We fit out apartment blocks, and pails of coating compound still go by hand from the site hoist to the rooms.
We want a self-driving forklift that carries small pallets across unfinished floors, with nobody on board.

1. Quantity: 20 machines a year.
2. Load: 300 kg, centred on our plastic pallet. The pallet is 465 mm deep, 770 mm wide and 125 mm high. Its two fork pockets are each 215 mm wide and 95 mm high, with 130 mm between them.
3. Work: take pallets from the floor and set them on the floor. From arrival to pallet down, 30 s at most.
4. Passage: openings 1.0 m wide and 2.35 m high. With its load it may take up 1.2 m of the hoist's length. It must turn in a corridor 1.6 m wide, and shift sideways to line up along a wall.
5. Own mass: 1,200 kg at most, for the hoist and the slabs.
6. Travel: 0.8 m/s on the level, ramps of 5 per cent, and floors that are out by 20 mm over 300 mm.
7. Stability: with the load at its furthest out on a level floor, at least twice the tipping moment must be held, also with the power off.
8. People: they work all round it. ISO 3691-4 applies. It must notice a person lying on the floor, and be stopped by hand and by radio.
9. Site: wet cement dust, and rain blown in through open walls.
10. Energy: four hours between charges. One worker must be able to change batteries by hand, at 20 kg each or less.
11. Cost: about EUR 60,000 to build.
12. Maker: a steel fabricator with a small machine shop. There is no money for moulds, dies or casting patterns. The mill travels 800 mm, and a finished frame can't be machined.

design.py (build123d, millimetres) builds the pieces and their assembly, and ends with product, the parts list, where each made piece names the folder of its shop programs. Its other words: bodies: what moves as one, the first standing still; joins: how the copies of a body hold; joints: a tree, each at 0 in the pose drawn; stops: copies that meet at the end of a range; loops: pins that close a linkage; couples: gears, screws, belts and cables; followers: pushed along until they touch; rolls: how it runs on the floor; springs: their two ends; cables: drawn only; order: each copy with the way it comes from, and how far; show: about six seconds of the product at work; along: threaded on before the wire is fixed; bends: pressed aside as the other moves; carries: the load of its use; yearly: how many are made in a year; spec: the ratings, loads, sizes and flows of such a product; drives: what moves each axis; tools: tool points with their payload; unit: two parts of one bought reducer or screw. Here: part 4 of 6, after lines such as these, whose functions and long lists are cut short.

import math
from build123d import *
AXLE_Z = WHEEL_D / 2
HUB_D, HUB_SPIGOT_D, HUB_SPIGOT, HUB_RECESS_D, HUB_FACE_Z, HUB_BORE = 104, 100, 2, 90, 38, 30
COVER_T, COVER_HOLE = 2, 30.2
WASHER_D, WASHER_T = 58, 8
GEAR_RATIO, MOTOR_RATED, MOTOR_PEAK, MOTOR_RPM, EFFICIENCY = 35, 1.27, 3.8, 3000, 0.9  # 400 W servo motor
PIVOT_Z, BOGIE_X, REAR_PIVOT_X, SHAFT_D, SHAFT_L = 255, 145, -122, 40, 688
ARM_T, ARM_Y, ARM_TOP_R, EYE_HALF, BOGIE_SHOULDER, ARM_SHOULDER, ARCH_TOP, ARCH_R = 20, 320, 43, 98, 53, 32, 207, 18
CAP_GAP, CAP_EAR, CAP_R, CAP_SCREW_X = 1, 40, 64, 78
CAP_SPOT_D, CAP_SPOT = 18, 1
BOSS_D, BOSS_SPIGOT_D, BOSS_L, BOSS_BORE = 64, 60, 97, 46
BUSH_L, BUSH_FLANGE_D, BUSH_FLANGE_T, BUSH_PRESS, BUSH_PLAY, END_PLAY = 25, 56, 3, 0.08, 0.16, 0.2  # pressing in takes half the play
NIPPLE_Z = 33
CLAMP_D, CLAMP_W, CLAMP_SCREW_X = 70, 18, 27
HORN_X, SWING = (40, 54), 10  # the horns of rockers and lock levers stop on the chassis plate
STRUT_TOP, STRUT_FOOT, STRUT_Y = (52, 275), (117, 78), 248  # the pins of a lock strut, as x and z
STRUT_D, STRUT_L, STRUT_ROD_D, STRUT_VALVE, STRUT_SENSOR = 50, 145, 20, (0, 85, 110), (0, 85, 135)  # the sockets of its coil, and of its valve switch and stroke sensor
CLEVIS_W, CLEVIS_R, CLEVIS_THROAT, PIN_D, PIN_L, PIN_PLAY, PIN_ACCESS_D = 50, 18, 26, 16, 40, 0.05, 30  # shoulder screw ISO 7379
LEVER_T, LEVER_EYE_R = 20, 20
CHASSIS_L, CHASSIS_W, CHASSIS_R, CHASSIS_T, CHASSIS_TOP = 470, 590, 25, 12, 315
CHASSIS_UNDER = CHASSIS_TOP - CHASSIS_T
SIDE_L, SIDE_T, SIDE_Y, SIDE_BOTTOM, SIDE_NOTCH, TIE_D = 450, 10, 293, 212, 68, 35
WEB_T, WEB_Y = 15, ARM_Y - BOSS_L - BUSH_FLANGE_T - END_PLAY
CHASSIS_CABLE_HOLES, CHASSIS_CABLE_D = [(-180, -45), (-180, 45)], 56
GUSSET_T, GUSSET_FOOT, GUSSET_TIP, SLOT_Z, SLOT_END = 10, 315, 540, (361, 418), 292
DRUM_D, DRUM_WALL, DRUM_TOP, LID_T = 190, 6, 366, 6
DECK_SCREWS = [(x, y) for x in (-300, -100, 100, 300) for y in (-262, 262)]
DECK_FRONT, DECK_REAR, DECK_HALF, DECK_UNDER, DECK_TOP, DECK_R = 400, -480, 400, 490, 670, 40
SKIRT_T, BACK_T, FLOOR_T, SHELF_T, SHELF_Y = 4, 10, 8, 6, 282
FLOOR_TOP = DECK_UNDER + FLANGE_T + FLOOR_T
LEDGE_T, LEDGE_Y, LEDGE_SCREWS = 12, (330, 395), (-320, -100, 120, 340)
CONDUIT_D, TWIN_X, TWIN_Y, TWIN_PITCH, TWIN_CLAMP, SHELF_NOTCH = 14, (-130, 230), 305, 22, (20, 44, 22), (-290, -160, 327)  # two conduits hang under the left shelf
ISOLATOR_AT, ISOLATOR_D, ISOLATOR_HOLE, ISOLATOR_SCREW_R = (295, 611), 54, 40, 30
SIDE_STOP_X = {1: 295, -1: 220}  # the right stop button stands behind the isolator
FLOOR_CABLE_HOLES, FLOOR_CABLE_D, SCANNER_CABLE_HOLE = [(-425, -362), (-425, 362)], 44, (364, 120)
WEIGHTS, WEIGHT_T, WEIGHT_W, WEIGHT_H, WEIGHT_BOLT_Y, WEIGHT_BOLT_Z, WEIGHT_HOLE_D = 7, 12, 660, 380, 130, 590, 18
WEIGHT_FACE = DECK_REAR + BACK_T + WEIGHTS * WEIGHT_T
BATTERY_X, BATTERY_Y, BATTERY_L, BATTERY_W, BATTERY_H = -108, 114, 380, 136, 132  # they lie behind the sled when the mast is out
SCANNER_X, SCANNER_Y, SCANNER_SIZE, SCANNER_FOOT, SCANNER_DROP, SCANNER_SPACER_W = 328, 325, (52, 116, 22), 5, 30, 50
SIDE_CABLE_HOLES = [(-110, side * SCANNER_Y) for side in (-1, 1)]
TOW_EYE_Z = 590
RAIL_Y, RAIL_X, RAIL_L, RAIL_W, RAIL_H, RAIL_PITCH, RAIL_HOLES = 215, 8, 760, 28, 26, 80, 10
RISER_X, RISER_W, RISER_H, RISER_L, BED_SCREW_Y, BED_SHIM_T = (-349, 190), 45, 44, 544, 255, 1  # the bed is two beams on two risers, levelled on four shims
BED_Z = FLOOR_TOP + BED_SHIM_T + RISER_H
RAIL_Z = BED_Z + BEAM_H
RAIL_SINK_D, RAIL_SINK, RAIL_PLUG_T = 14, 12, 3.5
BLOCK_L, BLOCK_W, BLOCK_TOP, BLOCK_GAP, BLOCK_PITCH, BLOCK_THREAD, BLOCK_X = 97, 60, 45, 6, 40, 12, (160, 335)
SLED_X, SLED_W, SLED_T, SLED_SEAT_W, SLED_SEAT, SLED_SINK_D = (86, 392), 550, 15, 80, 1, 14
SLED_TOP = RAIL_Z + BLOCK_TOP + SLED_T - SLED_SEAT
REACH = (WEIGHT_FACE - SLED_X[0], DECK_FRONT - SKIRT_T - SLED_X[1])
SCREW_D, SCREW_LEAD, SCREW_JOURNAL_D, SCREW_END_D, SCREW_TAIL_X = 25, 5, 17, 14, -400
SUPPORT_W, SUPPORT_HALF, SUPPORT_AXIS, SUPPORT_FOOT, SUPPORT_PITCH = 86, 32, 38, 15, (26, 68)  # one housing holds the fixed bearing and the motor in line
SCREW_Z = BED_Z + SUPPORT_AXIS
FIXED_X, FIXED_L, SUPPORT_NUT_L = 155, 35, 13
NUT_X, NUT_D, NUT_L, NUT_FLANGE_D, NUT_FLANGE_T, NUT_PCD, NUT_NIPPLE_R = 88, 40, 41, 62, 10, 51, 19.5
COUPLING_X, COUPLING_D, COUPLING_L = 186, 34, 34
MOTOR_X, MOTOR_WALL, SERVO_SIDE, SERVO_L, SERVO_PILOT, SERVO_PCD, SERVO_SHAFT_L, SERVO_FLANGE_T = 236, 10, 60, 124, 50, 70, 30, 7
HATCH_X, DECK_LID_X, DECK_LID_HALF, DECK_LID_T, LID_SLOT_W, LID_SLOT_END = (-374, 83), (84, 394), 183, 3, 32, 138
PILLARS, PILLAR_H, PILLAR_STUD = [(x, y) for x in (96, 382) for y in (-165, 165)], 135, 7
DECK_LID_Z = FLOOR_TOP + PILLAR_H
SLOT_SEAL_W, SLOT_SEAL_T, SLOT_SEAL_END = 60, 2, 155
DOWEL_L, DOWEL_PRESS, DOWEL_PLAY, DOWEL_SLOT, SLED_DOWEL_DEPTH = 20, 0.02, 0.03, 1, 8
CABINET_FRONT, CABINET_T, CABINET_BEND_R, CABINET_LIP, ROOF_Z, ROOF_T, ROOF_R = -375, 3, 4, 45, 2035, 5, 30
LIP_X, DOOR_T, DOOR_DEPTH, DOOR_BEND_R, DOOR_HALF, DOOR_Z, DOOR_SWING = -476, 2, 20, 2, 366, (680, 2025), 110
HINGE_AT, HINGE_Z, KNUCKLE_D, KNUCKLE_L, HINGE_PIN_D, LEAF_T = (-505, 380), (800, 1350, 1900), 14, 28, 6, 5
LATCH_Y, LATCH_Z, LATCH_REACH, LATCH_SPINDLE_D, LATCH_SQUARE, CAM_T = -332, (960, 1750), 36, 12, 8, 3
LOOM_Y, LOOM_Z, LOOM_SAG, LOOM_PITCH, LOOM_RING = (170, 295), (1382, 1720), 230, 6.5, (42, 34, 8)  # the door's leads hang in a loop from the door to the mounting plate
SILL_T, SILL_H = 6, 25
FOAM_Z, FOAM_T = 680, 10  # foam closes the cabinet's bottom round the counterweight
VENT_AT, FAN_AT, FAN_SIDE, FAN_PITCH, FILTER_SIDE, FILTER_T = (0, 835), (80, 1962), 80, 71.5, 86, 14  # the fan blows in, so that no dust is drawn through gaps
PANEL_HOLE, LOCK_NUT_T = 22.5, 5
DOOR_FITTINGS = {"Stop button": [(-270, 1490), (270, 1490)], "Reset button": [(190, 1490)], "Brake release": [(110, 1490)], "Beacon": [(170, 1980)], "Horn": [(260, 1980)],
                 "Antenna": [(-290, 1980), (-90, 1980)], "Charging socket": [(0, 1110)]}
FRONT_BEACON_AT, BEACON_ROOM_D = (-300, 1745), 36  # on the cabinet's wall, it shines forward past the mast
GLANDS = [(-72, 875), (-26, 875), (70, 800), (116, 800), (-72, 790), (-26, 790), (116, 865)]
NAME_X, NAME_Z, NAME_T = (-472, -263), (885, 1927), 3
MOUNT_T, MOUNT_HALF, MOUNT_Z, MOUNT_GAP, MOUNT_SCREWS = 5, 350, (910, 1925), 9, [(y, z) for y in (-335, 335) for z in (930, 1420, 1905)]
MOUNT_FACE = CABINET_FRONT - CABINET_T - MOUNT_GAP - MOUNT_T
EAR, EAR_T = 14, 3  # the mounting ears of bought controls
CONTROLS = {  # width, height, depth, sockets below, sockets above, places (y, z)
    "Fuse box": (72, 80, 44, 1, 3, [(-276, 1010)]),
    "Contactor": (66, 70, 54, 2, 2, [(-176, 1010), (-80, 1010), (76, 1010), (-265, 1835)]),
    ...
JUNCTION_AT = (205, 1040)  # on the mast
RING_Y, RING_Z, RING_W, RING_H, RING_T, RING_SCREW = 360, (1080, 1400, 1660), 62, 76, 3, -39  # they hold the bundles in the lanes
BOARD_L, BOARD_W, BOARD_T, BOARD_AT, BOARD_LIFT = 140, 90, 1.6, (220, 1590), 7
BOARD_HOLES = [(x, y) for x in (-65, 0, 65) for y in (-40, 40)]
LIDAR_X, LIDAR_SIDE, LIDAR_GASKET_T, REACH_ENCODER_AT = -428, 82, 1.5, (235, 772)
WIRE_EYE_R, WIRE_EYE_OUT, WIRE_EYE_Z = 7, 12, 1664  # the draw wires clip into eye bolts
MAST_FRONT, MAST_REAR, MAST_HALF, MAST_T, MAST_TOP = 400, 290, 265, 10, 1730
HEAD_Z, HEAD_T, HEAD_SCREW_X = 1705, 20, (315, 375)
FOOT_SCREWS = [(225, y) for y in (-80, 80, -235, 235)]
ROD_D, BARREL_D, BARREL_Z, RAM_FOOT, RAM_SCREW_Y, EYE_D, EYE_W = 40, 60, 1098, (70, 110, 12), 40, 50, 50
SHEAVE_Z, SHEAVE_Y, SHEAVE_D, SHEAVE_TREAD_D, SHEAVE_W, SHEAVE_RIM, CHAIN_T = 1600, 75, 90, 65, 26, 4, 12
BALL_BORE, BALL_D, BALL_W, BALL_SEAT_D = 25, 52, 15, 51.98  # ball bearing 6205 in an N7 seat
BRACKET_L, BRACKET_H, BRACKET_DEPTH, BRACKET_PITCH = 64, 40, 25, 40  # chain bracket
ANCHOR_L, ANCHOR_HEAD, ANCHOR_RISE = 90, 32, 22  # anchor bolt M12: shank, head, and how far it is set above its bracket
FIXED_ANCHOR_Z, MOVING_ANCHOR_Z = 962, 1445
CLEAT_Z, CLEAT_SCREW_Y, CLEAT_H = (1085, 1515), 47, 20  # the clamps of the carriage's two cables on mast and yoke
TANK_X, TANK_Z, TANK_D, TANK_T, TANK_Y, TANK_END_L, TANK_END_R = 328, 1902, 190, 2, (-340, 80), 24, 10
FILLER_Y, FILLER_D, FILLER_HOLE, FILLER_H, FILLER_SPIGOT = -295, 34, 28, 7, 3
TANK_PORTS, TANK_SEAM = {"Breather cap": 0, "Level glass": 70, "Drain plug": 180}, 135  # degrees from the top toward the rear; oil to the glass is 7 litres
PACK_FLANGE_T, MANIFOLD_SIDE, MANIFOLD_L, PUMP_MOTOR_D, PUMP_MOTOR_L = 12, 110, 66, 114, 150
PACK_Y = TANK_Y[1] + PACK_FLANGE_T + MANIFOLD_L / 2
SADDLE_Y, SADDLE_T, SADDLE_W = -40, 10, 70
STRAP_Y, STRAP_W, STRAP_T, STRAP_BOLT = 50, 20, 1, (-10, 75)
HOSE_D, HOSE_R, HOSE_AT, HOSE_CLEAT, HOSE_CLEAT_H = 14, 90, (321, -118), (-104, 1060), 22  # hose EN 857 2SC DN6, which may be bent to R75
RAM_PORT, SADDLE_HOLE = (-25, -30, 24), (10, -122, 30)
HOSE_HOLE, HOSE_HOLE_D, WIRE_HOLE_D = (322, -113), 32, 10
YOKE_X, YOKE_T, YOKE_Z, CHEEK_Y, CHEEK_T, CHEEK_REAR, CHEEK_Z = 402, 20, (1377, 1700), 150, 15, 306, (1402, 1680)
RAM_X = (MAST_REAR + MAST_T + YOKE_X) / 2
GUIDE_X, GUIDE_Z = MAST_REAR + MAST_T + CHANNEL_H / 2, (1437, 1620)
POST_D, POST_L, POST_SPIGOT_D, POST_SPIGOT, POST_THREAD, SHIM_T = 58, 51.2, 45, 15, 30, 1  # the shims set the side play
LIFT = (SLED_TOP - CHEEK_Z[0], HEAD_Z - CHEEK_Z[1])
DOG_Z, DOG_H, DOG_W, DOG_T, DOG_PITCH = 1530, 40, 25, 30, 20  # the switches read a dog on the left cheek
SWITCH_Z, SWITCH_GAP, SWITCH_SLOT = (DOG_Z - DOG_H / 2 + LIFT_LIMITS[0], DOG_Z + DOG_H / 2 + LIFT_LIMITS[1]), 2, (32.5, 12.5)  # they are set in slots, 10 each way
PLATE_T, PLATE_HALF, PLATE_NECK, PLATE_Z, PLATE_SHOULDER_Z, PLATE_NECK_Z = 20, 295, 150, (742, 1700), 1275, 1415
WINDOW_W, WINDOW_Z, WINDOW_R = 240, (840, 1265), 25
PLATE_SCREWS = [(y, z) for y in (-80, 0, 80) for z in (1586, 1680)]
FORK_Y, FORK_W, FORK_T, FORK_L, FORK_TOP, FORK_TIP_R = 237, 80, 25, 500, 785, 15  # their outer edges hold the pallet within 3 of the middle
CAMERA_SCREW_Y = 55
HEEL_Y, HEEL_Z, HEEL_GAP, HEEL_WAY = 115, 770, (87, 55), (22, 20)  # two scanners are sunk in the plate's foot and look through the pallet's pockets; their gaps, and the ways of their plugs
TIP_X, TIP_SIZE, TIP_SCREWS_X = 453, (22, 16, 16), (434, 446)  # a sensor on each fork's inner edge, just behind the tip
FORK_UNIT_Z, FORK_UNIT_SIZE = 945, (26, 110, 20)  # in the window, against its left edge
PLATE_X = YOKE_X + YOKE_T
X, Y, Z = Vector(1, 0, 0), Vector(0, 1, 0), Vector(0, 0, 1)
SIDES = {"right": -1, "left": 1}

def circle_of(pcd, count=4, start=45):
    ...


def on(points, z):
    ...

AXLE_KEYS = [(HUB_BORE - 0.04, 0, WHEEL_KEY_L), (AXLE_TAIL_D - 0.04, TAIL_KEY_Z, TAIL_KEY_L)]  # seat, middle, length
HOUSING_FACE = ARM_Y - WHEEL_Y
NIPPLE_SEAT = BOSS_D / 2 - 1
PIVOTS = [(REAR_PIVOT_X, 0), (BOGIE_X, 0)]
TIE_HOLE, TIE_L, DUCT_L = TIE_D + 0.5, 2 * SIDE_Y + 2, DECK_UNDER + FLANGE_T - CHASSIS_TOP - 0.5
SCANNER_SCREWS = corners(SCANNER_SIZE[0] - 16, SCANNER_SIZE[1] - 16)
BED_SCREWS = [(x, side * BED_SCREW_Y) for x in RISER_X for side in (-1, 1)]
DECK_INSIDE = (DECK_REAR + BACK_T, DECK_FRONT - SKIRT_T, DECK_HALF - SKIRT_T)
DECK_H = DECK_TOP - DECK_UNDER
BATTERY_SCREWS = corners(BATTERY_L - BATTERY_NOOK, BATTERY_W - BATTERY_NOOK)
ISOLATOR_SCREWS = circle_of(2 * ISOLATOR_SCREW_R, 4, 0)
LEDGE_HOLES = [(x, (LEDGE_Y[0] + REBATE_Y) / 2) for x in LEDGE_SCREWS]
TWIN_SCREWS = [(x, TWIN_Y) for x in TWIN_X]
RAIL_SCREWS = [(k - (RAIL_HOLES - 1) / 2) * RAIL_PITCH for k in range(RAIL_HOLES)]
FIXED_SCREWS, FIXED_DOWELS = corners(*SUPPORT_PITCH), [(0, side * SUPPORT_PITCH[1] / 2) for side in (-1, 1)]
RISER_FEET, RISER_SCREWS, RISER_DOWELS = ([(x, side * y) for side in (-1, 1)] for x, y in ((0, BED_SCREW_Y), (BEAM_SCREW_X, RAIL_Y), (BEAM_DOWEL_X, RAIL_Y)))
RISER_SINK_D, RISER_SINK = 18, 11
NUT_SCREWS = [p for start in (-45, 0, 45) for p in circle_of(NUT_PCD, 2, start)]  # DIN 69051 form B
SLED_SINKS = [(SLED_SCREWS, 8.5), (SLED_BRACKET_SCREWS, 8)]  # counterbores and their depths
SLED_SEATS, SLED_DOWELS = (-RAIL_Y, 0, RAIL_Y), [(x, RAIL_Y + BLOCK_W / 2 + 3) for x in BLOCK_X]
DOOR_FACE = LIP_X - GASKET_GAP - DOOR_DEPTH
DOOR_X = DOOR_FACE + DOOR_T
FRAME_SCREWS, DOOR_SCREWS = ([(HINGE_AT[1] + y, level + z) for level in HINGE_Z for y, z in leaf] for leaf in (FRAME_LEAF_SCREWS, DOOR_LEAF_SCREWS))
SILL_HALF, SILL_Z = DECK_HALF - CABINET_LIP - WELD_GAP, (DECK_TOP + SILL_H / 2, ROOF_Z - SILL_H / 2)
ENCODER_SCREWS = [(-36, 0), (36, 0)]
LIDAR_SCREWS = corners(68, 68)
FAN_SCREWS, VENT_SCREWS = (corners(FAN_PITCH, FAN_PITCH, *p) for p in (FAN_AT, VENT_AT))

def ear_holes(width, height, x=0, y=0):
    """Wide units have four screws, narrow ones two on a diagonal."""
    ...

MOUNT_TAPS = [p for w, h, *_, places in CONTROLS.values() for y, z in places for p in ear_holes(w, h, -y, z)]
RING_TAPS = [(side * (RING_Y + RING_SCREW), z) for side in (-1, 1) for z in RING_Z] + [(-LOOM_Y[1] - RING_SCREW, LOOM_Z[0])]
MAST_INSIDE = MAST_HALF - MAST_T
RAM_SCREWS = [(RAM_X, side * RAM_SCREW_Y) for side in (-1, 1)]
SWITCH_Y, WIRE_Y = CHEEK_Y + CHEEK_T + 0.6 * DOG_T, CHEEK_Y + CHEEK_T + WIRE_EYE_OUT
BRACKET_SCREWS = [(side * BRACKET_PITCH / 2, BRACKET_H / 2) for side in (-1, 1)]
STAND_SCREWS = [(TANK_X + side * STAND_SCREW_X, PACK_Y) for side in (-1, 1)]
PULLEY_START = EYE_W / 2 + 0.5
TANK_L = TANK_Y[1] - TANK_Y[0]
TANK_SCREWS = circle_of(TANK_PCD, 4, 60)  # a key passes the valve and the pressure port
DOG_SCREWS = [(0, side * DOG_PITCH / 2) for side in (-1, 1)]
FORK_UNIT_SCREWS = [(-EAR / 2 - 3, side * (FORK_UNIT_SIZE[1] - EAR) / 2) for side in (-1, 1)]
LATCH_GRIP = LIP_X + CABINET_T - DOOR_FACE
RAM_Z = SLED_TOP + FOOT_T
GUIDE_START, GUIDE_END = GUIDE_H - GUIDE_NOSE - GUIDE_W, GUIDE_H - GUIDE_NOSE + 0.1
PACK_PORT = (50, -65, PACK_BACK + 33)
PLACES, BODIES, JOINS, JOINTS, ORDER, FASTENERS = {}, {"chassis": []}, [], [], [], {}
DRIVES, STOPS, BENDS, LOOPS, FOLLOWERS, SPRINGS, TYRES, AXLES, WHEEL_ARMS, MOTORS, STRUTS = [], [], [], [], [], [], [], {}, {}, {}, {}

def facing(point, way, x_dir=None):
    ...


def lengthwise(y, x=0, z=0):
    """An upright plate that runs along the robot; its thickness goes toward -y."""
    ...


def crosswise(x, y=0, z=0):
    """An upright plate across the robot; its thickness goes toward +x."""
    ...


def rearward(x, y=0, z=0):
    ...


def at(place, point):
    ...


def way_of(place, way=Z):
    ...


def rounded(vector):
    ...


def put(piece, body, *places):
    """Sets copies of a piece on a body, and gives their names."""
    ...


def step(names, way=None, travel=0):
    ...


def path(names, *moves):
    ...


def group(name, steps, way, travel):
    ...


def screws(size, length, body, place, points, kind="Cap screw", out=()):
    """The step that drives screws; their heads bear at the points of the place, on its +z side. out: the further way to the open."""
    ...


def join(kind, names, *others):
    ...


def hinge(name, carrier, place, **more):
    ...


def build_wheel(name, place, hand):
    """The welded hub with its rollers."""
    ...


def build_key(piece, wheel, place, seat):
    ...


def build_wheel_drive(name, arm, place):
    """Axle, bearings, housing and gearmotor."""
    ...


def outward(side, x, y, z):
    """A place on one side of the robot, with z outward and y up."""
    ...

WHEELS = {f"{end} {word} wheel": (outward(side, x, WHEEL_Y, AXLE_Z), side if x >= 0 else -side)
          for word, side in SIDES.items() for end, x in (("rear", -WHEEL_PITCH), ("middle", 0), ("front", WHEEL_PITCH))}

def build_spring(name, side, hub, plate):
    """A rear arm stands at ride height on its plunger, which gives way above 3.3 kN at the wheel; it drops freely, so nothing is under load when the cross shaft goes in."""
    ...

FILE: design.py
def build_lock(name, side, hub, plate):
    """A bogie swings, damped by its strut, while the strut's valve is open; when it shuts, the robot stands on its front axle as if it were rigid."""
    top, foot = (Vector(x, side * STRUT_Y, z) for x, z in (STRUT_TOP, STRUT_FOOT))
    along, inward = (foot - top).normalized(), -side * Y
    STRUTS[side], eye = facing(top, along, inward.cross(along)), facing(foot, -along, along.cross(inward))
    lever = put("Lock lever", name, lengthwise(side * STRUT_Y + LEVER_T / 2, BOGIE_X, PIVOT_Z))
    barrel, rod = put("Strut barrel", f"{name} strut", STRUTS[side]), put("Strut rod", f"{name} rod", eye)
    upper, lower = (put("Strut pin", body, facing(point + inward * CLEVIS_W / 2, inward)) for body, point in ((f"{name} strut", top), (f"{name} rod", foot)))
    join("weld", lever, *hub)
    hinge(f"{name} strut", "chassis", facing(top, Y))
    JOINTS.append({"name": f"{name} rod", "type": "slide", "on": f"{name} strut", "moves": f"{name} rod", "at": rounded(top + along * STRUT_L), "axis": rounded(along)})
    LOOPS.append({"between": [f"{name} rod", name], "at": rounded(foot), "axis": [0, 1, 0]})
    return lever, [*barrel, *rod], step(lever, inward, 60), [step(barrel + rod, -X, 70), step(lower, inward, 60)], [path(upper, 130 * inward, 45 * X, -300 * Z)]


def build_arm(name, piece, side, x, wheels, build_support, plate):
    """A bogie or rear arm with its drives; and the steps that follow once its cross shaft is in."""
    pivot = outward(side, x, ARM_Y, PIVOT_Z)
    arm, out = put(piece, name, lengthwise(side * (ARM_Y - ARM_T / 2) + ARM_T / 2, x, PIVOT_Z)), side * Y
    hub = put("Pivot boss", name, pivot * Rot(180, 0, 0))
    join("weld", arm, *hub)  # a fillet of 5 all round; 1.1 kN m against the stop horns gives it 50 MPa
    horns, holders, welded, fitted, later = build_support(name, side, hub, plate)
    nipple = put("Grease nipple", name, pivot * Rot(180, 0, 0) * facing((0, NIPPLE_SEAT, NIPPLE_Z), Y, X))
    steps = [step(arm), step(hub, -out, 30), welded, step(nipple, -Z, 20)]
    for seat in (pivot * Rot(180, 0, 0), pivot * Pos(0, 0, -BOSS_L)):
        bush = put("Pivot bush", name, seat)
        join("press", bush, *hub)
        steps.append(step(bush, -way_of(seat), 30))
    steps += fitted
    for wheel in wheels:
        place = WHEELS[wheel][0]
        WHEEL_ARMS[wheel] = name
        housing, drive = build_wheel_drive(wheel, name, place)
        cap = put("Clamp cap", name, place * Pos(0, 0, HOUSING_FACE - ARM_T))
        join("clamp", arm + cap, *housing)
        under = facing((place.position.X, side * (ARM_Y - ARM_T / 2), AXLE_Z - CAP_GAP - CAP_EAR + CAP_SPOT), -Z, X)
        steps += [*group(f"{wheel} drive", drive, -Z, 80), step(cap, -Z, 60), screws(10, 60, name, under, [(-CAP_SCREW_X, 0), (CAP_SCREW_X, 0)])]
    STOPS.extend({"joint": name, "at": angle, "between": [*horns, *plate]} for angle in (SWING, -SWING))
    JOINTS.append({"name": name, "type": "hinge", "on": "chassis", "moves": name, "at": rounded(pivot.position), "axis": [0, 1, 0], "range": [-SWING, SWING], "holds_by": holders})
    return group(name, steps, -Z, 150), later

def build_chassis():
    plate = put("Chassis plate", "chassis", Pos(0, 0, CHASSIS_UNDER))
    arms, pins = [], []
    for word, side in SIDES.items():
        for name, piece, x, ends, support in ((f"{word} rear arm", "Rear arm", REAR_PIVOT_X, ["rear"], build_spring), (f"{word} bogie", "Bogie", BOGIE_X, ["middle", "front"], build_lock)):
            steps, later = build_arm(name, piece, side, x, [f"{end} {word} wheel" for end in ends], support, plate)
            arms, pins = arms + steps, pins + later
    lugs = put("Strut lug", "chassis", *[lengthwise(side * STRUT_Y + LEVER_T / 2, *STRUT_TOP) for side in (-1, 1)])
    webs = put("Chassis web", "chassis", *[lengthwise(side * (WEB_Y - WEB_T / 2) + WEB_T / 2, 0, PIVOT_Z) for side in (-1, 1)])
    sides = put("Chassis side", "chassis", *[lengthwise(side * (SIDE_Y - SIDE_T / 2) + SIDE_T / 2, 0, PIVOT_Z) for side in (-1, 1)])
    tie = put("Cross tie", "chassis", facing((0, -TIE_L / 2, PIVOT_Z - (TIE_HOLE - TIE_D) / 2), Y))
    join("weld", webs + sides, *plate, *tie)
    join("weld", lugs, *plate)
    drum, lid = put("Pedestal drum", "chassis", Pos(0, 0, CHASSIS_TOP)), put("Drum lid", "chassis", Pos(0, 0, DRUM_TOP))
    diagonals = [Rot(0, 0, 45 + 90 * k) for k in range(4)]
    gussets = put("Gusset", "chassis", *[turn * lengthwise(GUSSET_T / 2, 0, CHASSIS_TOP) for turn in diagonals])
    neck, flange = put("Pedestal neck", "chassis", Pos(0, 0, SLOT_Z[1])), put("Pedestal flange", "chassis", Pos(0, 0, DECK_UNDER))
    join("weld", drum, *plate, *lid)
    join("weld", gussets, *plate, *drum, *neck, *flange)
    join("weld", neck, *flange)
    ORDER.extend([step(plate), step(drum, Z, 20), step(lid, Z, 20), step(gussets, Z, 80), step(neck, Z, 90), step(flange, Z, 20)])
    ORDER.extend([step(lugs, -Z, 20), step(sides, -Z, 20), step(webs, -Z, 20), step(tie, -Y, 600), *arms])
    for x, _ in PIVOTS:
        shaft = put("Cross shaft", "chassis", facing((x, -SHAFT_L / 2, PIVOT_Z), Y))
        ORDER.append(step(shaft, -Y, SHAFT_L))
        for side in SIDES.values():
            seat = outward(side, x, ARM_Y + BUSH_FLANGE_T + END_PLAY, PIVOT_Z) * Rot(0, 0, 20)
            collar = put("Shaft collar", "chassis", seat)
            join("clamp", collar, *shaft)
            ORDER.extend([step(collar, side * Y, 30), screws(6, 20, "chassis", seat * facing((CLAMP_SCREW_X, 8, CLAMP_W / 2), Y), [(0, 0)])])
    ORDER.extend(pins)
    for name, (place, hand) in WHEELS.items():
        out = way_of(place)
        ORDER.extend([step(put("Wheel cover", name, place * Rot(180, 0, 0)), out, 110), path(build_key("Wheel key", name, place, AXLE_KEYS[0]), 10 * way_of(place, X), 100 * out),
                      *group(name, build_wheel(name, place, hand), out, 110), step(put("Wheel cover", name, place), out, 20),
                      step(put("Wheel washer", name, place * Pos(0, 0, HUB_FACE_Z + COVER_T)), out, 20),
                      screws(10, 25, name, place, [(0, 0, HUB_FACE_Z + COVER_T + WASHER_T)], "Countersunk screw")])
    ORDER.extend([step(put("Lower duct grommet", "chassis", Pos(0, 0, CHASSIS_UNDER)), Z, 220), step(put("Cable duct", "chassis", Pos(0, 0, CHASSIS_TOP)), Z, 200)])
    ORDER.append(step(put("Chassis grommet", "chassis", *[Pos(*p, CHASSIS_UNDER) for p in CHASSIS_CABLE_HOLES]), Z, 25))
    for place in END_SCANNERS:
        out = [math.copysign(200, place.position.X) * X]
        ORDER.extend([path(put("Scanner spacer", "chassis", place * Pos(0, 0, -SCANNER_DROP)), -5 * Z, *out), path(put("Safety scanner", "chassis", place), -5 * Z, *out),
                      screws(5, 45, "chassis", place, on(SCANNER_SCREWS, SCANNER_FOOT), out=[-20 * Z, *out])])


END_SCANNERS = [facing((end * SCANNER_X, 0, DECK_UNDER - SCANNER_DROP), -Z, -end * X) for end in (1, -1)]
SIDE_SCANNERS = [facing((0, side * SCANNER_Y, FLOOR_TOP - FLOOR_T), -Z, -Y) for side in (-1, 1)]
BATTERIES = [Pos(BATTERY_X, side * BATTERY_Y, FLOOR_TOP) for side in (-1, 1)]
ISOLATOR = lengthwise(-DECK_HALF, *ISOLATOR_AT)
SIDE_STOPS = {side: outward(side, x, DECK_HALF, ISOLATOR_AT[1]) for side, x in SIDE_STOP_X.items()}
REACH_MOTOR = rearward(MOTOR_X, 0, SCREW_Z)
REACH_ENCODER = crosswise(CABINET_FRONT, *REACH_ENCODER_AT) * Rot(0, 0, 90)
LIFT_ENCODER = Pos(GUIDE_X, -WIRE_Y, HEAD_Z + HEAD_T)
BOARD = rearward(MOUNT_FACE - BOARD_LIFT, *BOARD_AT)
TANK = lengthwise(TANK_Y[1], TANK_X, TANK_Z)
PORT = at(TANK, PACK_PORT)
ELBOWS = facing(PORT, -Z, Vector(*HOSE_AT, PORT.Z) - PORT), facing(Vector(RAM_X, 0, RAM_Z) + RAM_PORT, -Y, Z)
JUNCTION = rearward(MAST_REAR, *JUNCTION_AT)
CAMERA = Pos(PLATE_X + PLATE_T / 2, 0, WINDOW_Z[0])
HEEL_SCANNERS = [facing((PLATE_X - SCANNER_FOOT, side * HEEL_Y, HEEL_Z), X, side * Z) for side in (-1, 1)]
FORK_UNIT = rearward(PLATE_X, WINDOW_W / 2, FORK_UNIT_Z)
DOOR = rearward(DOOR_X)
LIDAR_Z = ROOF_Z + ROOF_T + 0.8 * LIDAR_GASKET_T
IN_FRONT, BEHIND = 900 * X, -160 * X
OVER_DECK = [180 * Z, IN_FRONT]


def build_fitting(name, place, wall, travel=50, body="chassis"):
    return [step(put(name, body, place), way_of(place), travel), step(put("Panel nut", body, place * Pos(0, 0, -wall - LOCK_NUT_T)), -way_of(place), 130)]


def build_deck():
    """Deck, cabinet and roof are one weldment, which is bolted on the pedestal."""
    floor, skirt = put("Deck floor", "chassis", Pos(0, 0, FLOOR_TOP - FLOOR_T)), put("Deck skirt", "chassis", Pos(0, 0, DECK_UNDER))
    back = put("Deck back", "chassis", crosswise(DECK_REAR, 0, DECK_UNDER))
    shelves = put("Deck shelf", "chassis", Pos(0, 0, DECK_TOP - SHELF_T), Pos(0, 0, DECK_TOP) * Rot(180, 0, 0))
    shell, roof = put("Cabinet shell", "chassis", Pos(0, 0, DECK_TOP)), put("Roof", "chassis", Pos(0, 0, ROOF_Z))
    sills = put("Sill", "chassis", *[crosswise(LIP_X, 0, z) for z in SILL_Z])
    join("weld", skirt + back, *floor)
    join("weld", back + shelves + shell, *skirt)
    join("weld", shell, *roof, *shelves)
    join("weld", sills[:1], *back)  # in a chamfer, dressed flush for the counterweight
    join("weld", sills[1:], *roof)
    ORDER.extend(group("deck", [step(floor), step(skirt, Z, 40), step(back, -X, 20), step(shelves, Z, 20), step(shell, Z, 20), step(roof, Z, 20), step(sills, -X, 20)], Z, 40))
    ORDER.append(screws(12, 20, "chassis", Pos(0, 0, FLOOR_TOP), DECK_SCREWS, out=OVER_DECK))
    ORDER.append(step(put("Floor grommet", "chassis", *[Pos(*p, FLOOR_TOP - FLOOR_T) for p in FLOOR_CABLE_HOLES + SIDE_CABLE_HOLES]), -Z, 25))
    ORDER.append(step(put("Scanner grommet", "chassis", Pos(*SCANNER_CABLE_HOLE, DECK_UNDER)), -Z, 35))
    ORDER.append(path(put("Upper duct grommet", "chassis", Pos(0, 0, FLOOR_TOP - FLOOR_T)), *OVER_DECK))
    for place in SIDE_SCANNERS:
        out = [math.copysign(200, place.position.Y) * Y]
        ORDER.extend([path(put("Safety scanner", "chassis", place), -30 * Z, *out), screws(5, 12, "chassis", place, on(SCANNER_SCREWS, SCANNER_FOOT), out=[-20 * Z, *out])])
    ORDER.extend([step(put("Isolator", "chassis", ISOLATOR), -Y, 70), screws(4, 8, "chassis", ISOLATOR, on(ISOLATOR_SCREWS, 4), "Button screw")])
    for side, place in SIDE_STOPS.items():
        ORDER.extend([step(put("Stop button", "chassis", place), side * Y, 50), path(put("Panel nut", "chassis", place * Pos(0, 0, -SKIRT_T - LOCK_NUT_T)), -side * 200 * Y, *OVER_DECK)])
    ORDER.extend([step(put("Tow eye", "chassis", rearward(DECK_REAR, 0, TOW_EYE_Z)), -X, 40), path(put("Tow eye nut", "chassis", crosswise(DECK_INSIDE[0], 0, TOW_EYE_Z)), 150 * X, *OVER_DECK)])
    for word, side in SIDES.items():
        ORDER.extend([path(put(f"Ledge {word}", "chassis", Pos(0, 0, DECK_TOP)), Z, IN_FRONT),
                      screws(6, 20, "chassis", Pos(0, 0, DECK_TOP + LEDGE_T), [(x, side * y) for x, y in LEDGE_HOLES], "Countersunk screw", [IN_FRONT])])
    ORDER.extend([path(put("Twin clamp", "chassis", *[Pos(*p, DECK_TOP - SHELF_T - TWIN_CLAMP[2]) for p in TWIN_SCREWS]), -5 * Z, -100 * Y, *OVER_DECK),
                  screws(6, 30, "chassis", Pos(0, 0, DECK_TOP), TWIN_SCREWS, "Button screw", OVER_DECK)])


def build_dowels(piece, body, seat, place, points):
    dowels = put(piece, body, *[place * Pos(p) for p in points])
    join("press", dowels, seat)
    return step(dowels, way_of(place), DOWEL_L)


def build_bed():
    """Nothing of it is welded: it is machined, dowelled and screwed together, then shimmed level and screwed through the floor into the pedestal's flange."""
    steps = [step(put("Riser", "chassis", *[Pos(x, 0, BED_Z - RISER_H) for x in RISER_X]))]
    for k, x in enumerate(RISER_X):
        steps.append(build_dowels("Beam dowel", "chassis", f"Riser-{k + 1}", Pos(x, 0, BED_Z - DOWEL_L / 2), RISER_DOWELS))
    steps += [build_dowels("Dowel", "chassis", "Riser-2", Pos(RISER_X[1], 0, BED_Z - DOWEL_L / 2), FIXED_DOWELS),
              step(put("Rail beam", "chassis", *[Pos(RAIL_X, side * RAIL_Y, BED_Z) for side in (-1, 1)]), Z, 20),
              *[screws(10, 50, "chassis", facing((x, 0, BED_Z - RISER_H + RISER_SINK), -Z, X), RISER_SCREWS) for x in RISER_X]]
    ORDER.extend([path(put("Bed shim", "chassis", *[Pos(*p, FLOOR_TOP) for p in BED_SCREWS]), *OVER_DECK), {"group": "bed", "steps": steps}, path(["@bed"], *OVER_DECK),
                  screws(10, 65, "chassis", Pos(0, 0, BED_Z), BED_SCREWS, out=OVER_DECK)])


def build_reach():
    spindle, nut = put("Ball screw", "reach screw", crosswise(0, 0, SCREW_Z)), put("Ball nut", "mast", crosswise(NUT_X, 0, SCREW_Z))
    coupling, shaft = put("Coupling", "reach screw", crosswise(COUPLING_X, 0, SCREW_Z)), put("Reach motor shaft", "reach screw", REACH_MOTOR * Pos(0, 0, -40))
    join("clamp", coupling, *shaft, *spindle)
    steps = [step(spindle + nut), step(put("Nut bracket", "mast", crosswise(NUT_X, 0, SCREW_Z)), X, 140), screws(6, 20, "mast", rearward(NUT_X - NUT_FLANGE_T, 0, SCREW_Z), NUT_SCREWS),
             step(put("Grease nipple", "mast", rearward(NUT_X - NUT_FLANGE_T, 0, SCREW_Z + NUT_NIPPLE_R)), -X, 20),
             step(put("Fixed support", "chassis", Pos()) + put("Fixed support ring", "reach screw", crosswise(FIXED_X - FIXED_L / 2, 0, SCREW_Z)), X, 80),
             step(put("Support nut", "reach screw", crosswise(FIXED_X + FIXED_L / 2, 0, SCREW_Z)), X, 70), step(coupling, X, 60),
             step(put("Reach motor", "chassis", REACH_MOTOR) + shaft, X, 40), screws(5, 16, "chassis", REACH_MOTOR * Rot(0, 180, 0), on(circle_of(SERVO_PCD), SERVO_FLANGE_T))]
    ORDER.extend([{"group": "reach drive", "steps": steps}, path(["@reach drive"], 12 * Z, 30 * X, *OVER_DECK),
                  screws(8, 30, "chassis", Pos(RISER_X[1], 0, BED_Z + SUPPORT_FOOT), FIXED_SCREWS, out=OVER_DECK)])
    strip = put("Foam strip", "chassis", Pos(0, 0, FOAM_Z))
    ORDER.append(path(strip, 20 * Z, BEHIND))
    for side in SIDES.values():
        foam = put("Cable foam", "chassis", Pos(0, 0, FOAM_Z + FOAM_T * (side < 0)) * Rot(90 - 90 * side, 0, 0))
        join("glue", foam, "Cabinet shell-1")
        ORDER.append(path(foam, 40 * Z, -side * 50 * Y, BEHIND))
    join("glue", strip, "Cabinet shell-1")
    for k in reversed(range(WEIGHTS)):
        ORDER.append(path(put("Counterweight", "chassis", crosswise(DECK_INSIDE[0] + k * WEIGHT_T, 0, FLOOR_TOP)), (DECK_H + SILL_H - 15) * Z, -120 * X))
    bolts = [(side * WEIGHT_BOLT_Y, WEIGHT_BOLT_Z) for side in (-1, 1)]
    ORDER.extend([screws(16, 120, "chassis", rearward(DECK_REAR), bolts), path(put("Weight nut", "chassis", *[crosswise(WEIGHT_FACE, *p) for p in bolts]), 40 * X, *OVER_DECK)])
    lid = put("Deck lid", "chassis", Pos(0, 0, DECK_LID_Z))
    lips = put("Slot seal", "chassis", Pos(0, 0, DECK_LID_Z - SLOT_SEAL_T))
    join("glue", lips, *lid)
    BENDS.append([*lips, "Nut bracket-1"])
    ORDER.extend([path(put("Lid pillar", "chassis", *[Pos(*p, FLOOR_TOP) for p in PILLARS]), *OVER_DECK), {"group": "deck lid", "steps": [step(lid), step(lips, -Z, 10)]}, path(["@deck lid"], 60 * Z, IN_FRONT),
                  screws(6, 10, "chassis", Pos(0, 0, DECK_LID_Z + DECK_LID_T), PILLARS, "Button screw", [60 * Z, IN_FRONT])])
    for side in SIDES.values():
        rail, seats = Pos(RAIL_X, side * RAIL_Y, RAIL_Z), [(x, 0, RAIL_H - RAIL_SINK) for x in RAIL_SCREWS]
        runners, track = put("Rail block", "mast", *[Pos(x, side * RAIL_Y, RAIL_Z) for x in BLOCK_X]), put("Rail", "chassis", rail)
        ORDER.append(path(track + runners, 80 * Z, IN_FRONT))
        for some, aside in ((seats[:6], {}), (seats[6:], {"aside": {runner: [-300, 0, 0] for runner in runners}})):
            plugs = put("Rail plug", "chassis", *[rail * Pos(x, 0, RAIL_H - RAIL_PLUG_T) for x, *_ in some])
            join("press", plugs, *track)
            ORDER.extend([screws(8, 25, "chassis", rail, some, out=OVER_DECK) | aside, path(plugs, *OVER_DECK) | aside])
    steps = [step(put("Sled", "mast", Pos(0, 0, SLED_TOP - SLED_T))), build_dowels("Dowel", "mast", "Sled-1", Pos(0, 0, RAIL_Z + BLOCK_TOP + SLED_DOWEL_DEPTH) * Rot(0, 180, 0), [(-x, y) for x, y in SLED_DOWELS])]
    ORDER.extend([{"group": "sled", "steps": steps}, path(["@sled"], 30 * Z, 400 * X),
                  *[screws(8, 16, "mast", Pos(0, 0, SLED_TOP - depth), points, out=[20 * Z, IN_FRONT]) for points, depth in SLED_SINKS]])
    JOINTS.append({"name": "reach", "type": "slide", "on": "chassis", "moves": "mast", "at": [NUT_X, 0, SCREW_Z], "axis": [1, 0, 0], "range": list(REACH)})
    hinge("reach screw", "chassis", crosswise(FIXED_X, 0, SCREW_Z))
    STOPS.extend([{"joint": "reach", "at": REACH[0], "between": ["Sled-1", "Counterweight-1"]}, {"joint": "reach", "at": REACH[1], "between": ["Sled-1", "Deck skirt-1"]}])
    thrust = 2 * math.pi * EFFICIENCY * 1000 / SCREW_LEAD
    DRIVES.append({"joint": "reach", "by": ["Reach motor-1", "Reach motor shaft-1"], "rated": round(MOTOR_RATED * thrust, -2), "peak": round(MOTOR_PEAK * thrust, -2), "speed": 100, "brake": True})


def build_ram():
    base = Pos(RAM_X, 0, RAM_Z)
    shaft = put("Sheave shaft", "ram", facing((RAM_X, 0, SHEAVE_Z), Y))
    steps = [step(put("Ram rod", "mast", base) + put("Ram barrel", "ram", Pos(RAM_X, 0, SHEAVE_Z))), step(shaft, Y, 130)]
    steps += [step(put("Sheave spacer", "ram", outward(side, RAM_X, EYE_W / 2, SHEAVE_Z)), side * Y, 70) for side in SIDES.values()]
    for word, side in SIDES.items():
        pulley = outward(side, RAM_X, PULLEY_START, SHEAVE_Z)
        hinge(f"{word} cable pulley", "ram", pulley)
        steps.append(step(put("Cable pulley", f"{word} cable pulley", pulley), side * Y, 70))
        seat, body = outward(side, RAM_X, SHEAVE_Y, SHEAVE_Z), f"{word} sheave"
        sheave, rings = put("Sheave", body, seat), seat * Pos(0, 0, -BALL_W / 2)
        inner, outer = put("Sheave bearing inner", "ram", rings), put("Sheave bearing outer", body, rings)
        clip = put("Circlip", body, seat * Pos(0, 0, BALL_W / 2))
        join("press", outer, *sheave)
        join("snap", clip, *sheave)
        hinge(body, "ram", seat)
        steps += [*group(body, [step(sheave), step(inner + outer, side * Y, 30), step(clip, side * Y, 10)], side * Y, 30),
                  step(put("Sheave washer", "ram", seat * Pos(0, 0, BALL_W / 2)), side * Y, 15), screws(10, 20, "ram", seat, [(0, 0, BALL_W / 2 + 2.5)])]
    cleat = crosswise(MAST_REAR + MAST_T, *HOSE_CLEAT)
    return [*group("ram", steps, X, 120), screws(10, 30, "mast", Pos(0, 0, RAM_Z + RAM_FOOT[2]), RAM_SCREWS), path(put("Hose fitting", "mast", ELBOWS[1]), -30 * Y, 200 * X),
            step(put("Hose clamp", "mast", cleat), X, 220), screws(5, 30, "mast", cleat, [(0, 0, HOSE_CLEAT_H)], out=[190 * X])]


def build_anchors(body, place, cleat):
    """Two chain brackets with their anchor bolts, whose nuts level the carriage; and the clamps of the carriage's cables."""
    steps = []
    for side in SIDES.values():
        seat = place * Pos(side * SHEAVE_Y, 0, 0)
        under = seat * facing((0, 0, BRACKET_DEPTH / 2), Y, X)
        bracket, bolt = put("Chain bracket", body, seat), put("Anchor bolt", body, Pos(at(under, (0, 0, BRACKET_H + ANCHOR_RISE))))
        nut, lock = put("Anchor nut", body, under * Pos(0, 0, BRACKET_H)), put("Anchor lock nut", body, under * Rot(180, 0, 0))
        steps += [*group(bracket[0].lower(), [step(bolt), step(nut, -Z, ANCHOR_L), step(bracket, -Z, ANCHOR_L), step(lock, -Z, 40)], way_of(seat), 220),
                  screws(8, 35, body, seat, on(BRACKET_SCREWS, BRACKET_DEPTH), out=[190 * way_of(seat)])]
    clamps = put("Cable clamp", body, *[cleat * Rot(0, 0, turn) * Pos(CLEAT_SCREW_Y, 0, 0) for turn in (0, 180)])
    return [*steps, step(clamps, way_of(cleat), 220), screws(5, 30, body, cleat, [(side * CLEAT_SCREW_Y, 0, CLEAT_H) for side in (-1, 1)], out=[190 * way_of(cleat)])]


def build_yoke():
    yoke = put("Yoke", "carriage", crosswise(YOKE_X))
    cheeks = put("Cheek", "carriage", lengthwise(-CHEEK_Y), lengthwise(CHEEK_Y + CHEEK_T))
    join("weld", cheeks, *yoke)
    steps = [step(yoke), step(cheeks[:1], -Y, 20), step(cheeks[1:], Y, 20)]
    for word, side in SIDES.items():
        for level, z in zip(("lower", "upper"), GUIDE_Z):
            body, seat, inside = f"{word} {level} guide", outward(side, GUIDE_X, CHEEK_Y + CHEEK_T, z), facing((GUIDE_X, side * CHEEK_Y, z), -side * Y)
            bearing = seat * Pos(0, 0, SHIM_T + POST_L)
            post, stub = put("Guide post", "carriage", seat * Pos(0, 0, SHIM_T)), put("Guide stub", "carriage", bearing)
            join("weld", stub, *post)  # with the bearing taken apart, as its maker asks
            hinge(body, "carriage", bearing * Pos(0, 0, GUIDE_START))
            steps += [*group(body, [step(post), step(stub, side * Y, 20), step(put("Guide roller", body, bearing), side * Y, 40), step(put("Guide cap", "carriage", bearing), side * Y, 10),
                                   step(put("Guide shim", "carriage", seat), -side * Y, 20)], side * Y, 30),
                      step(put("Guide washer", "carriage", inside), -side * Y, 10), screws(16, 30, "carriage", inside, [(0, 0, 5)])]
    steps.append(step(put("Wire eye", "carriage", outward(-1, GUIDE_X, CHEEK_Y + CHEEK_T, WIRE_EYE_Z) * Rot(0, 0, 90)), -Y, 20))
    dog = outward(1, CHEEK_REAR + DOG_W / 2, CHEEK_Y + CHEEK_T, DOG_Z)
    steps += [step(put("Switch dog", "carriage", dog), Y, 100), screws(6, 40, "carriage", dog, on(DOG_SCREWS, DOG_T), out=[60 * Y])]
    STOPS.extend([{"joint": "lift", "at": LIFT[0], "between": [cheeks[0], "Sled-1"]}, {"joint": "lift", "at": LIFT[1], "between": [cheeks[0], "Mast head-1"]}])
    return group("yoke", steps, Z, 380) + build_anchors("carriage", rearward(YOKE_X, 0, MOVING_ANCHOR_Z), rearward(YOKE_X, 0, CLEAT_Z[1]))


def build_head():
    """The mast's head with the power pack and its tank."""
    top = HEAD_Z + HEAD_T
    ring, shell, end = put("Tank ring", "mast", TANK), put("Tank shell", "mast", TANK), put("Tank end", "mast", TANK * Pos(0, 0, TANK_L) * Rot(180, 0, 0))
    join("weld", ring + end, *shell)
    necks, closures = [], []
    for piece, angle in TANK_PORTS.items():
        seat = Pos(TANK_X, FILLER_Y, TANK_Z) * Rot(0, -angle, 0) * Pos(0, 0, TANK_D / 2)
        neck = put("Filler neck", "mast", seat)
        join("weld", neck, *shell)
        necks.append(step(neck, way_of(seat), 20))
        closures.append(step(put(piece, "mast", seat * Pos(0, 0, FILLER_H)), way_of(seat), 15))
    strap = put("Tank strap", "mast", lengthwise(STRAP_Y, TANK_X, TANK_Z))
    join("clamp", strap, *shell)
    tank = group("tank", [step(shell), step(ring, Y, 20), step(end, -Y, 20), *necks, step(strap, Y, 60), *closures], -Y, 180)
    pack = [step(put("Power pack", "mast", TANK) + put("Pump motor", "mast", TANK)), step(put("Tank seal", "mast", TANK * Pos(0, 0, 7.1)), -Y, 170), *tank,
            screws(6, 20, "mast", TANK * Pos(0, 0, -PACK_FLANGE_T) * Rot(180, 0, 0), [(x, -y) for x, y in TANK_SCREWS]),
            step(put("Hose fitting", "mast", ELBOWS[0]), -Z, 20)]
    head, saddle, stand = put("Mast head", "mast", Pos(0, 0, HEAD_Z)), put("Tank saddle", "mast", lengthwise(SADDLE_Y, TANK_X, TANK_Z)), put("Pack stand", "mast", Pos(TANK_X, PACK_Y, top))
    join("weld", saddle + stand, *head)
    steps = [step(head), step(saddle + stand, Z, 20), step(put("Wire encoder", "mast", LIFT_ENCODER), Z, 20), screws(3, 8, "mast", LIFT_ENCODER, on(ENCODER_SCREWS, EAR_T)),
             step(put("Hose grommet", "mast", Pos(*HOSE_HOLE, HEAD_Z)), -Z, 30),
             *group("power pack", pack, Z, 40), screws(10, 160, "mast", facing((0, 0, HEAD_Z), -Z, X), [(x, -y) for x, y in STAND_SCREWS])]
    return [*group("mast head", steps, Z, 50), *[screws(8, 25, "mast", facing((0, side * MAST_HALF, HEAD_Z + HEAD_T / 2), side * Y, X), [(x, 0) for x in HEAD_SCREW_X], "Countersunk screw") for side in (-1, 1)]]


def build_fork_sensors():
    """They ride below the pallet's deck, where neither carriage nor load hides the floor."""
    steps = [step(put("Fork sensor unit", "carriage", FORK_UNIT), -X, 30), screws(5, 12, "carriage", FORK_UNIT, on(FORK_UNIT_SCREWS, EAR_T), "Button screw")]
    for heel, fork in zip(HEEL_SCANNERS, PLACES["Fork"]):
        ear = fork * facing((0, -FORK_W / 2 - EAR_T, FORK_T / 2), -Y, X)
        steps += [step(put("Safety scanner", "carriage", heel), -X, 30), screws(5, 12, "carriage", heel * Rot(180, 0, 0), SCANNER_SCREWS, "Button screw"),
                  path(put("Tip sensor", "carriage", fork), 10 * way_of(ear), 100 * X), screws(4, 8, "carriage", ear, [(x, 0) for x in TIP_SCREWS_X], "Button screw", [20 * way_of(ear), 100 * X])]
    return steps


def build_mast():
    foot, back = put("Mast foot", "mast", Pos(0, 0, SLED_TOP)), put("Mast back", "mast", crosswise(MAST_REAR, 0, SLED_TOP))
    webs = put("Mast web right", "mast", lengthwise(-MAST_INSIDE, 0, SLED_TOP)) + put("Mast web left", "mast", lengthwise(MAST_HALF, 0, SLED_TOP))
    channels = put("Mast channel", "mast", *[Pos(GUIDE_X, side * MAST_INSIDE, SLED_TOP) * Rot(0, 0, 90 + 90 * side) for side in (-1, 1)])
    join("weld", webs + foot, *back)
    join("weld", webs, *foot)
    steps = [step(back), step(foot, -X, 120)]
    for web, channel, side in zip(webs, channels, (-1, 1)):
        join("weld", [channel], web, *back)  # short seams outside the track, by turns on both flanges
        steps += [step([web], side * Y, 20), step([channel], X, 110)]
    steps += [step(put("Proximity switch", "mast", *[rearward(MAST_REAR, SWITCH_Y, z) for z in SWITCH_Z]), -X, 120),
              step(put("Switch nut", "mast", *[crosswise(MAST_REAR + MAST_T, SWITCH_Y, z) for z in SWITCH_Z]), X, 120),
              *build_anchors("mast", crosswise(MAST_REAR + MAST_T, 0, FIXED_ANCHOR_Z), crosswise(MAST_REAR + MAST_T, 0, CLEAT_Z[0])), *build_ram(), *build_yoke(), *build_head(),
              step(put("Wire eye", "mast", rearward(MAST_REAR, *REACH_ENCODER_AT)), -X, 120),
              step(put("Junction box", "mast", JUNCTION), -X, 20), screws(5, 10, "mast", JUNCTION, on(ear_holes(*CONTROLS["Junction box"][:2]), EAR_T))]
    ORDER.extend([*group("mast", steps, X, 260), *[screws(12, 35, "mast", Pos(0, 0, RAM_Z), [(x, y)], out=[(math.copysign(330, y) - y) * Y, IN_FRONT]) for x, y in FOOT_SCREWS]])
    plate = put("Carriage plate", "carriage", crosswise(PLATE_X))
    forks = put("Fork", "carriage", Pos(PLATE_X, -FORK_Y, FORK_TOP) * Rot(180, 0, 0), Pos(PLATE_X, FORK_Y, FORK_TOP - FORK_T))
    join("weld", forks, *plate)
    ORDER.extend([*group("forks", [step(plate), step(forks, X, 30), *build_fork_sensors(), step(put("Pallet camera", "carriage", CAMERA), Z, 20),
                                   screws(5, 10, "carriage", CAMERA, [(0, side * CAMERA_SCREW_Y, EAR_T) for side in (-1, 1)])], X, 40),
                  step(put("Carriage washer", "carriage", *[crosswise(PLATE_X + PLATE_T, *p) for p in PLATE_SCREWS]), X, 10), screws(12, 35, "carriage", crosswise(PLATE_X + PLATE_T + 2.5), PLATE_SCREWS)])
    # The forks go below the deck's top only with the mast fully out; the controller interlocks the two axes.
    JOINTS.append({"name": "lift", "type": "slide", "on": "mast", "moves": "carriage", "at": [GUIDE_X, 0, GUIDE_Z[0]], "axis": [0, 0, 1], "range": list(LIFT)})
    JOINTS.append({"name": "ram", "type": "slide", "on": "mast", "moves": "ram", "at": [RAM_X, 0, BARREL_Z], "axis": [0, 0, 1]})
    # No brake, but check and lowering valves that hold the oil
    force = math.pi * ROD_D**2 / 4 / 2 / 10  # newtons at the carriage for each bar
    DRIVES.append({"joint": "lift", "by": ["Ram rod-1", "Ram barrel-1"], "rated": round(80 * force, -2), "peak": round(100 * force, -2), "speed": 100, "brake": True})


def build_batteries():
    """With the mast out, they go in and come out through either side of the cage."""
    for (word, side), place in zip(SIDES.items(), BATTERIES):
        out = [100 * X, 40 * Z, side * 600 * Y]
        cover, lip = (put(piece, "chassis", Pos(0, 0, z + t * (side < 0)) * Rot(90 - 90 * side, 0, 0))
                      for piece, z, t in (("Battery cover", DECK_LID_Z, DECK_LID_T), ("Cover lip", DECK_LID_Z - SLOT_SEAL_T, SLOT_SEAL_T)))
        join("glue", lip, *cover)
        BENDS.append([*lip, "Nut bracket-1"])
        ORDER.extend([path(put("Battery", "chassis", place), 170 * Z, *out), path(put("Battery pillar", "chassis", *[place * Pos(p) for p in BATTERY_SCREWS]), 180 * Z, *out),
                      {"group": f"{word} battery cover", "steps": [step(cover), step(lip, -Z, 10)]}, path([f"@{word} battery cover"], 40 * Z, *out),
                      screws(6, 10, "chassis", place, on(BATTERY_SCREWS, PILLAR_H + DECK_LID_T), "Button screw", [40 * Z, *out])])

def build_wall_fittings():
    standoffs = put("Plate standoff", "chassis", *[rearward(CABINET_FRONT, y, z) for y, z in MOUNT_SCREWS])
    nuts = put("Clinch nut", "chassis", *[crosswise(LIP_X + CABINET_T, y, z) for y, z in FRAME_SCREWS])
    join("press", standoffs + nuts, "Cabinet shell-1")
    ORDER.append(step(standoffs, X, 900))
    ORDER.append(path(nuts, 5 * X, -40 * Y, BEHIND))
    for y, z in GLANDS:
        ORDER.extend(build_fitting("Cable gland", crosswise(CABINET_FRONT, y, z), CABINET_T, 900))
    ORDER.extend(build_fitting("Beacon", crosswise(CABINET_FRONT, *FRONT_BEACON_AT), CABINET_T, 900))
    ORDER.extend([step(put("Wire encoder", "chassis", REACH_ENCODER), X, 900), screws(3, 6, "chassis", REACH_ENCODER, on(ENCODER_SCREWS, EAR_T), out=[IN_FRONT])])


def build_controls():
    mount = put("Mounting plate", "chassis", rearward(MOUNT_FACE + MOUNT_T))
    posts = put("Board standoff", "chassis", *[BOARD * Pos(x, y, -BOARD_LIFT - MOUNT_T) for x, y in BOARD_HOLES])
    join("press", posts, *mount)
    steps = [step(mount), step(posts, X, 20), step(put("Input and output board", "chassis", BOARD), -X, 20), screws(3, 6, "chassis", BOARD, on(BOARD_HOLES, BOARD_T))]
    for name, (*_, places) in CONTROLS.items():
        if places:
            steps.append(step(put(name, "chassis", *[rearward(MOUNT_FACE, y, z) for y, z in places]), -X, 20))
    steps.append(screws(5, 8, "chassis", rearward(MOUNT_FACE - EAR_T), MOUNT_TAPS))
    ORDER.extend([*group("controls", steps, -X, 120), screws(6, 12, "chassis", rearward(MOUNT_FACE), MOUNT_SCREWS)])
    for side in SIDES.values():
        rings = [rearward(MOUNT_FACE, side * RING_Y, z) * Rot(0, 0, 90 + 90 * side) for z in RING_Z]
        ORDER.append(path(put("Cable ring", "chassis", *rings), -X, -side * 40 * Y, BEHIND))
    ORDER.append(path(put("Cable ring", "chassis", rearward(MOUNT_FACE, LOOM_Y[1], LOOM_Z[0]) * Rot(0, 0, 180)), BEHIND))
    ORDER.append(screws(5, 8, "chassis", rearward(MOUNT_FACE - RING_T), RING_TAPS))
    lidar = Pos(LIDAR_X, 0, LIDAR_Z)
    ORDER.extend([step(put("Lidar gasket", "chassis", Pos(LIDAR_X, 0, ROOF_Z + ROOF_T)), Z, 10), step(put("Lidar", "chassis", lidar), Z, 25), screws(5, 12, "chassis", lidar, on(LIDAR_SCREWS, 5))])
    ORDER.append(step(put("Roof plug", "chassis", Pos(TANK_X, FILLER_Y, ROOF_Z)), Z, 20))
    for side in SIDES.values():
        plate = put("Name panel", "chassis", outward(side, sum(NAME_X) / 2, DECK_HALF, sum(NAME_Z) / 2))
        join("glue", plate, "Cabinet shell-1")  # acrylic foam tape
        ORDER.append(step(plate, side * Y, 20))


def build_door():
    """The rear cover swings to the left on three friction hinges, once its two latches are turned."""
    cover, gasket = put("Rear cover", "door", DOOR), put("Cover gasket", "door", DOOR)
    nuts = put("Filter nut", "door", *[DOOR * Pos(p) * Rot(180, 0, 0) for p in VENT_SCREWS]) + put("Clinch nut", "door", *[crosswise(DOOR_X, *p) for p in DOOR_SCREWS])
    join("glue", gasket, *cover)
    join("press", nuts, *cover)
    steps = [step(cover), step(nuts, X, 30), step(gasket, X, 20), step(put("Fan", "door", crosswise(DOOR_X, -FAN_AT[0], FAN_AT[1])), X, 40),
             step(put("Air filter", "door", *[DOOR * Pos(*p, DOOR_T) for p in (FAN_AT, VENT_AT)]), -X, 20),
             *[screws(4, length, "door", rearward(DOOR_FACE - FILTER_T), points, "Button screw") for length, points in ((25, FAN_SCREWS), (20, VENT_SCREWS))],
             step(put("Loom ring", "door", *[crosswise(DOOR_X, LOOM_Y[0], z) for z in LOOM_Z]), X, 40),
             screws(5, 8, "door", rearward(DOOR_FACE), [(-LOOM_Y[0], z) for z in LOOM_Z], "Button screw")]
    for name, places in DOOR_FITTINGS.items():
        for x, z in places:
            steps += build_fitting(name, DOOR * Pos(x, z, DOOR_T), DOOR_T, body="door")
    latches = ["lower latch", "upper latch"]
    for k, (body, z) in enumerate(zip(latches, LATCH_Z)):
        seat = rearward(DOOR_FACE, LATCH_Y, z)
        knob = put("Latch knob", body, seat)
        steps += [*build_fitting("Latch body", seat, DOOR_T, body="door"), step(knob, -X, 50), step(put("Latch cam", body, seat * Pos(0, 0, -LATCH_GRIP)), X, 20)]
        hinge(body, "door", seat, range=[0, 90], holds_by=[f"Latch body-{k + 1}", *knob])
    ORDER.extend([{"group": "door", "steps": steps}, path(["@door"], 15 * Y, -80 * X)])
    for z in HINGE_Z:
        leaves = put("Hinge frame leaf", "chassis", Pos(*HINGE_AT, z)) + put("Hinge door leaf", "door", Pos(*HINGE_AT, z))
        ORDER.append(step(leaves, -X, 60))
    for body, x, points in (("chassis", LIP_X, FRAME_SCREWS), ("door", DOOR_FACE, DOOR_SCREWS)):
        ORDER.append(screws(6, 12, body, rearward(x - LEAF_T), [(-y, z) for y, z in points], "Button screw"))
    hinge("door", "chassis", facing((*HINGE_AT, HINGE_Z[1]), -Z), range=[0, DOOR_SWING], after=dict.fromkeys(latches, 90), holds_by=leaves)
    STOPS.append({"joint": "door", "at": DOOR_SWING, "between": leaves})
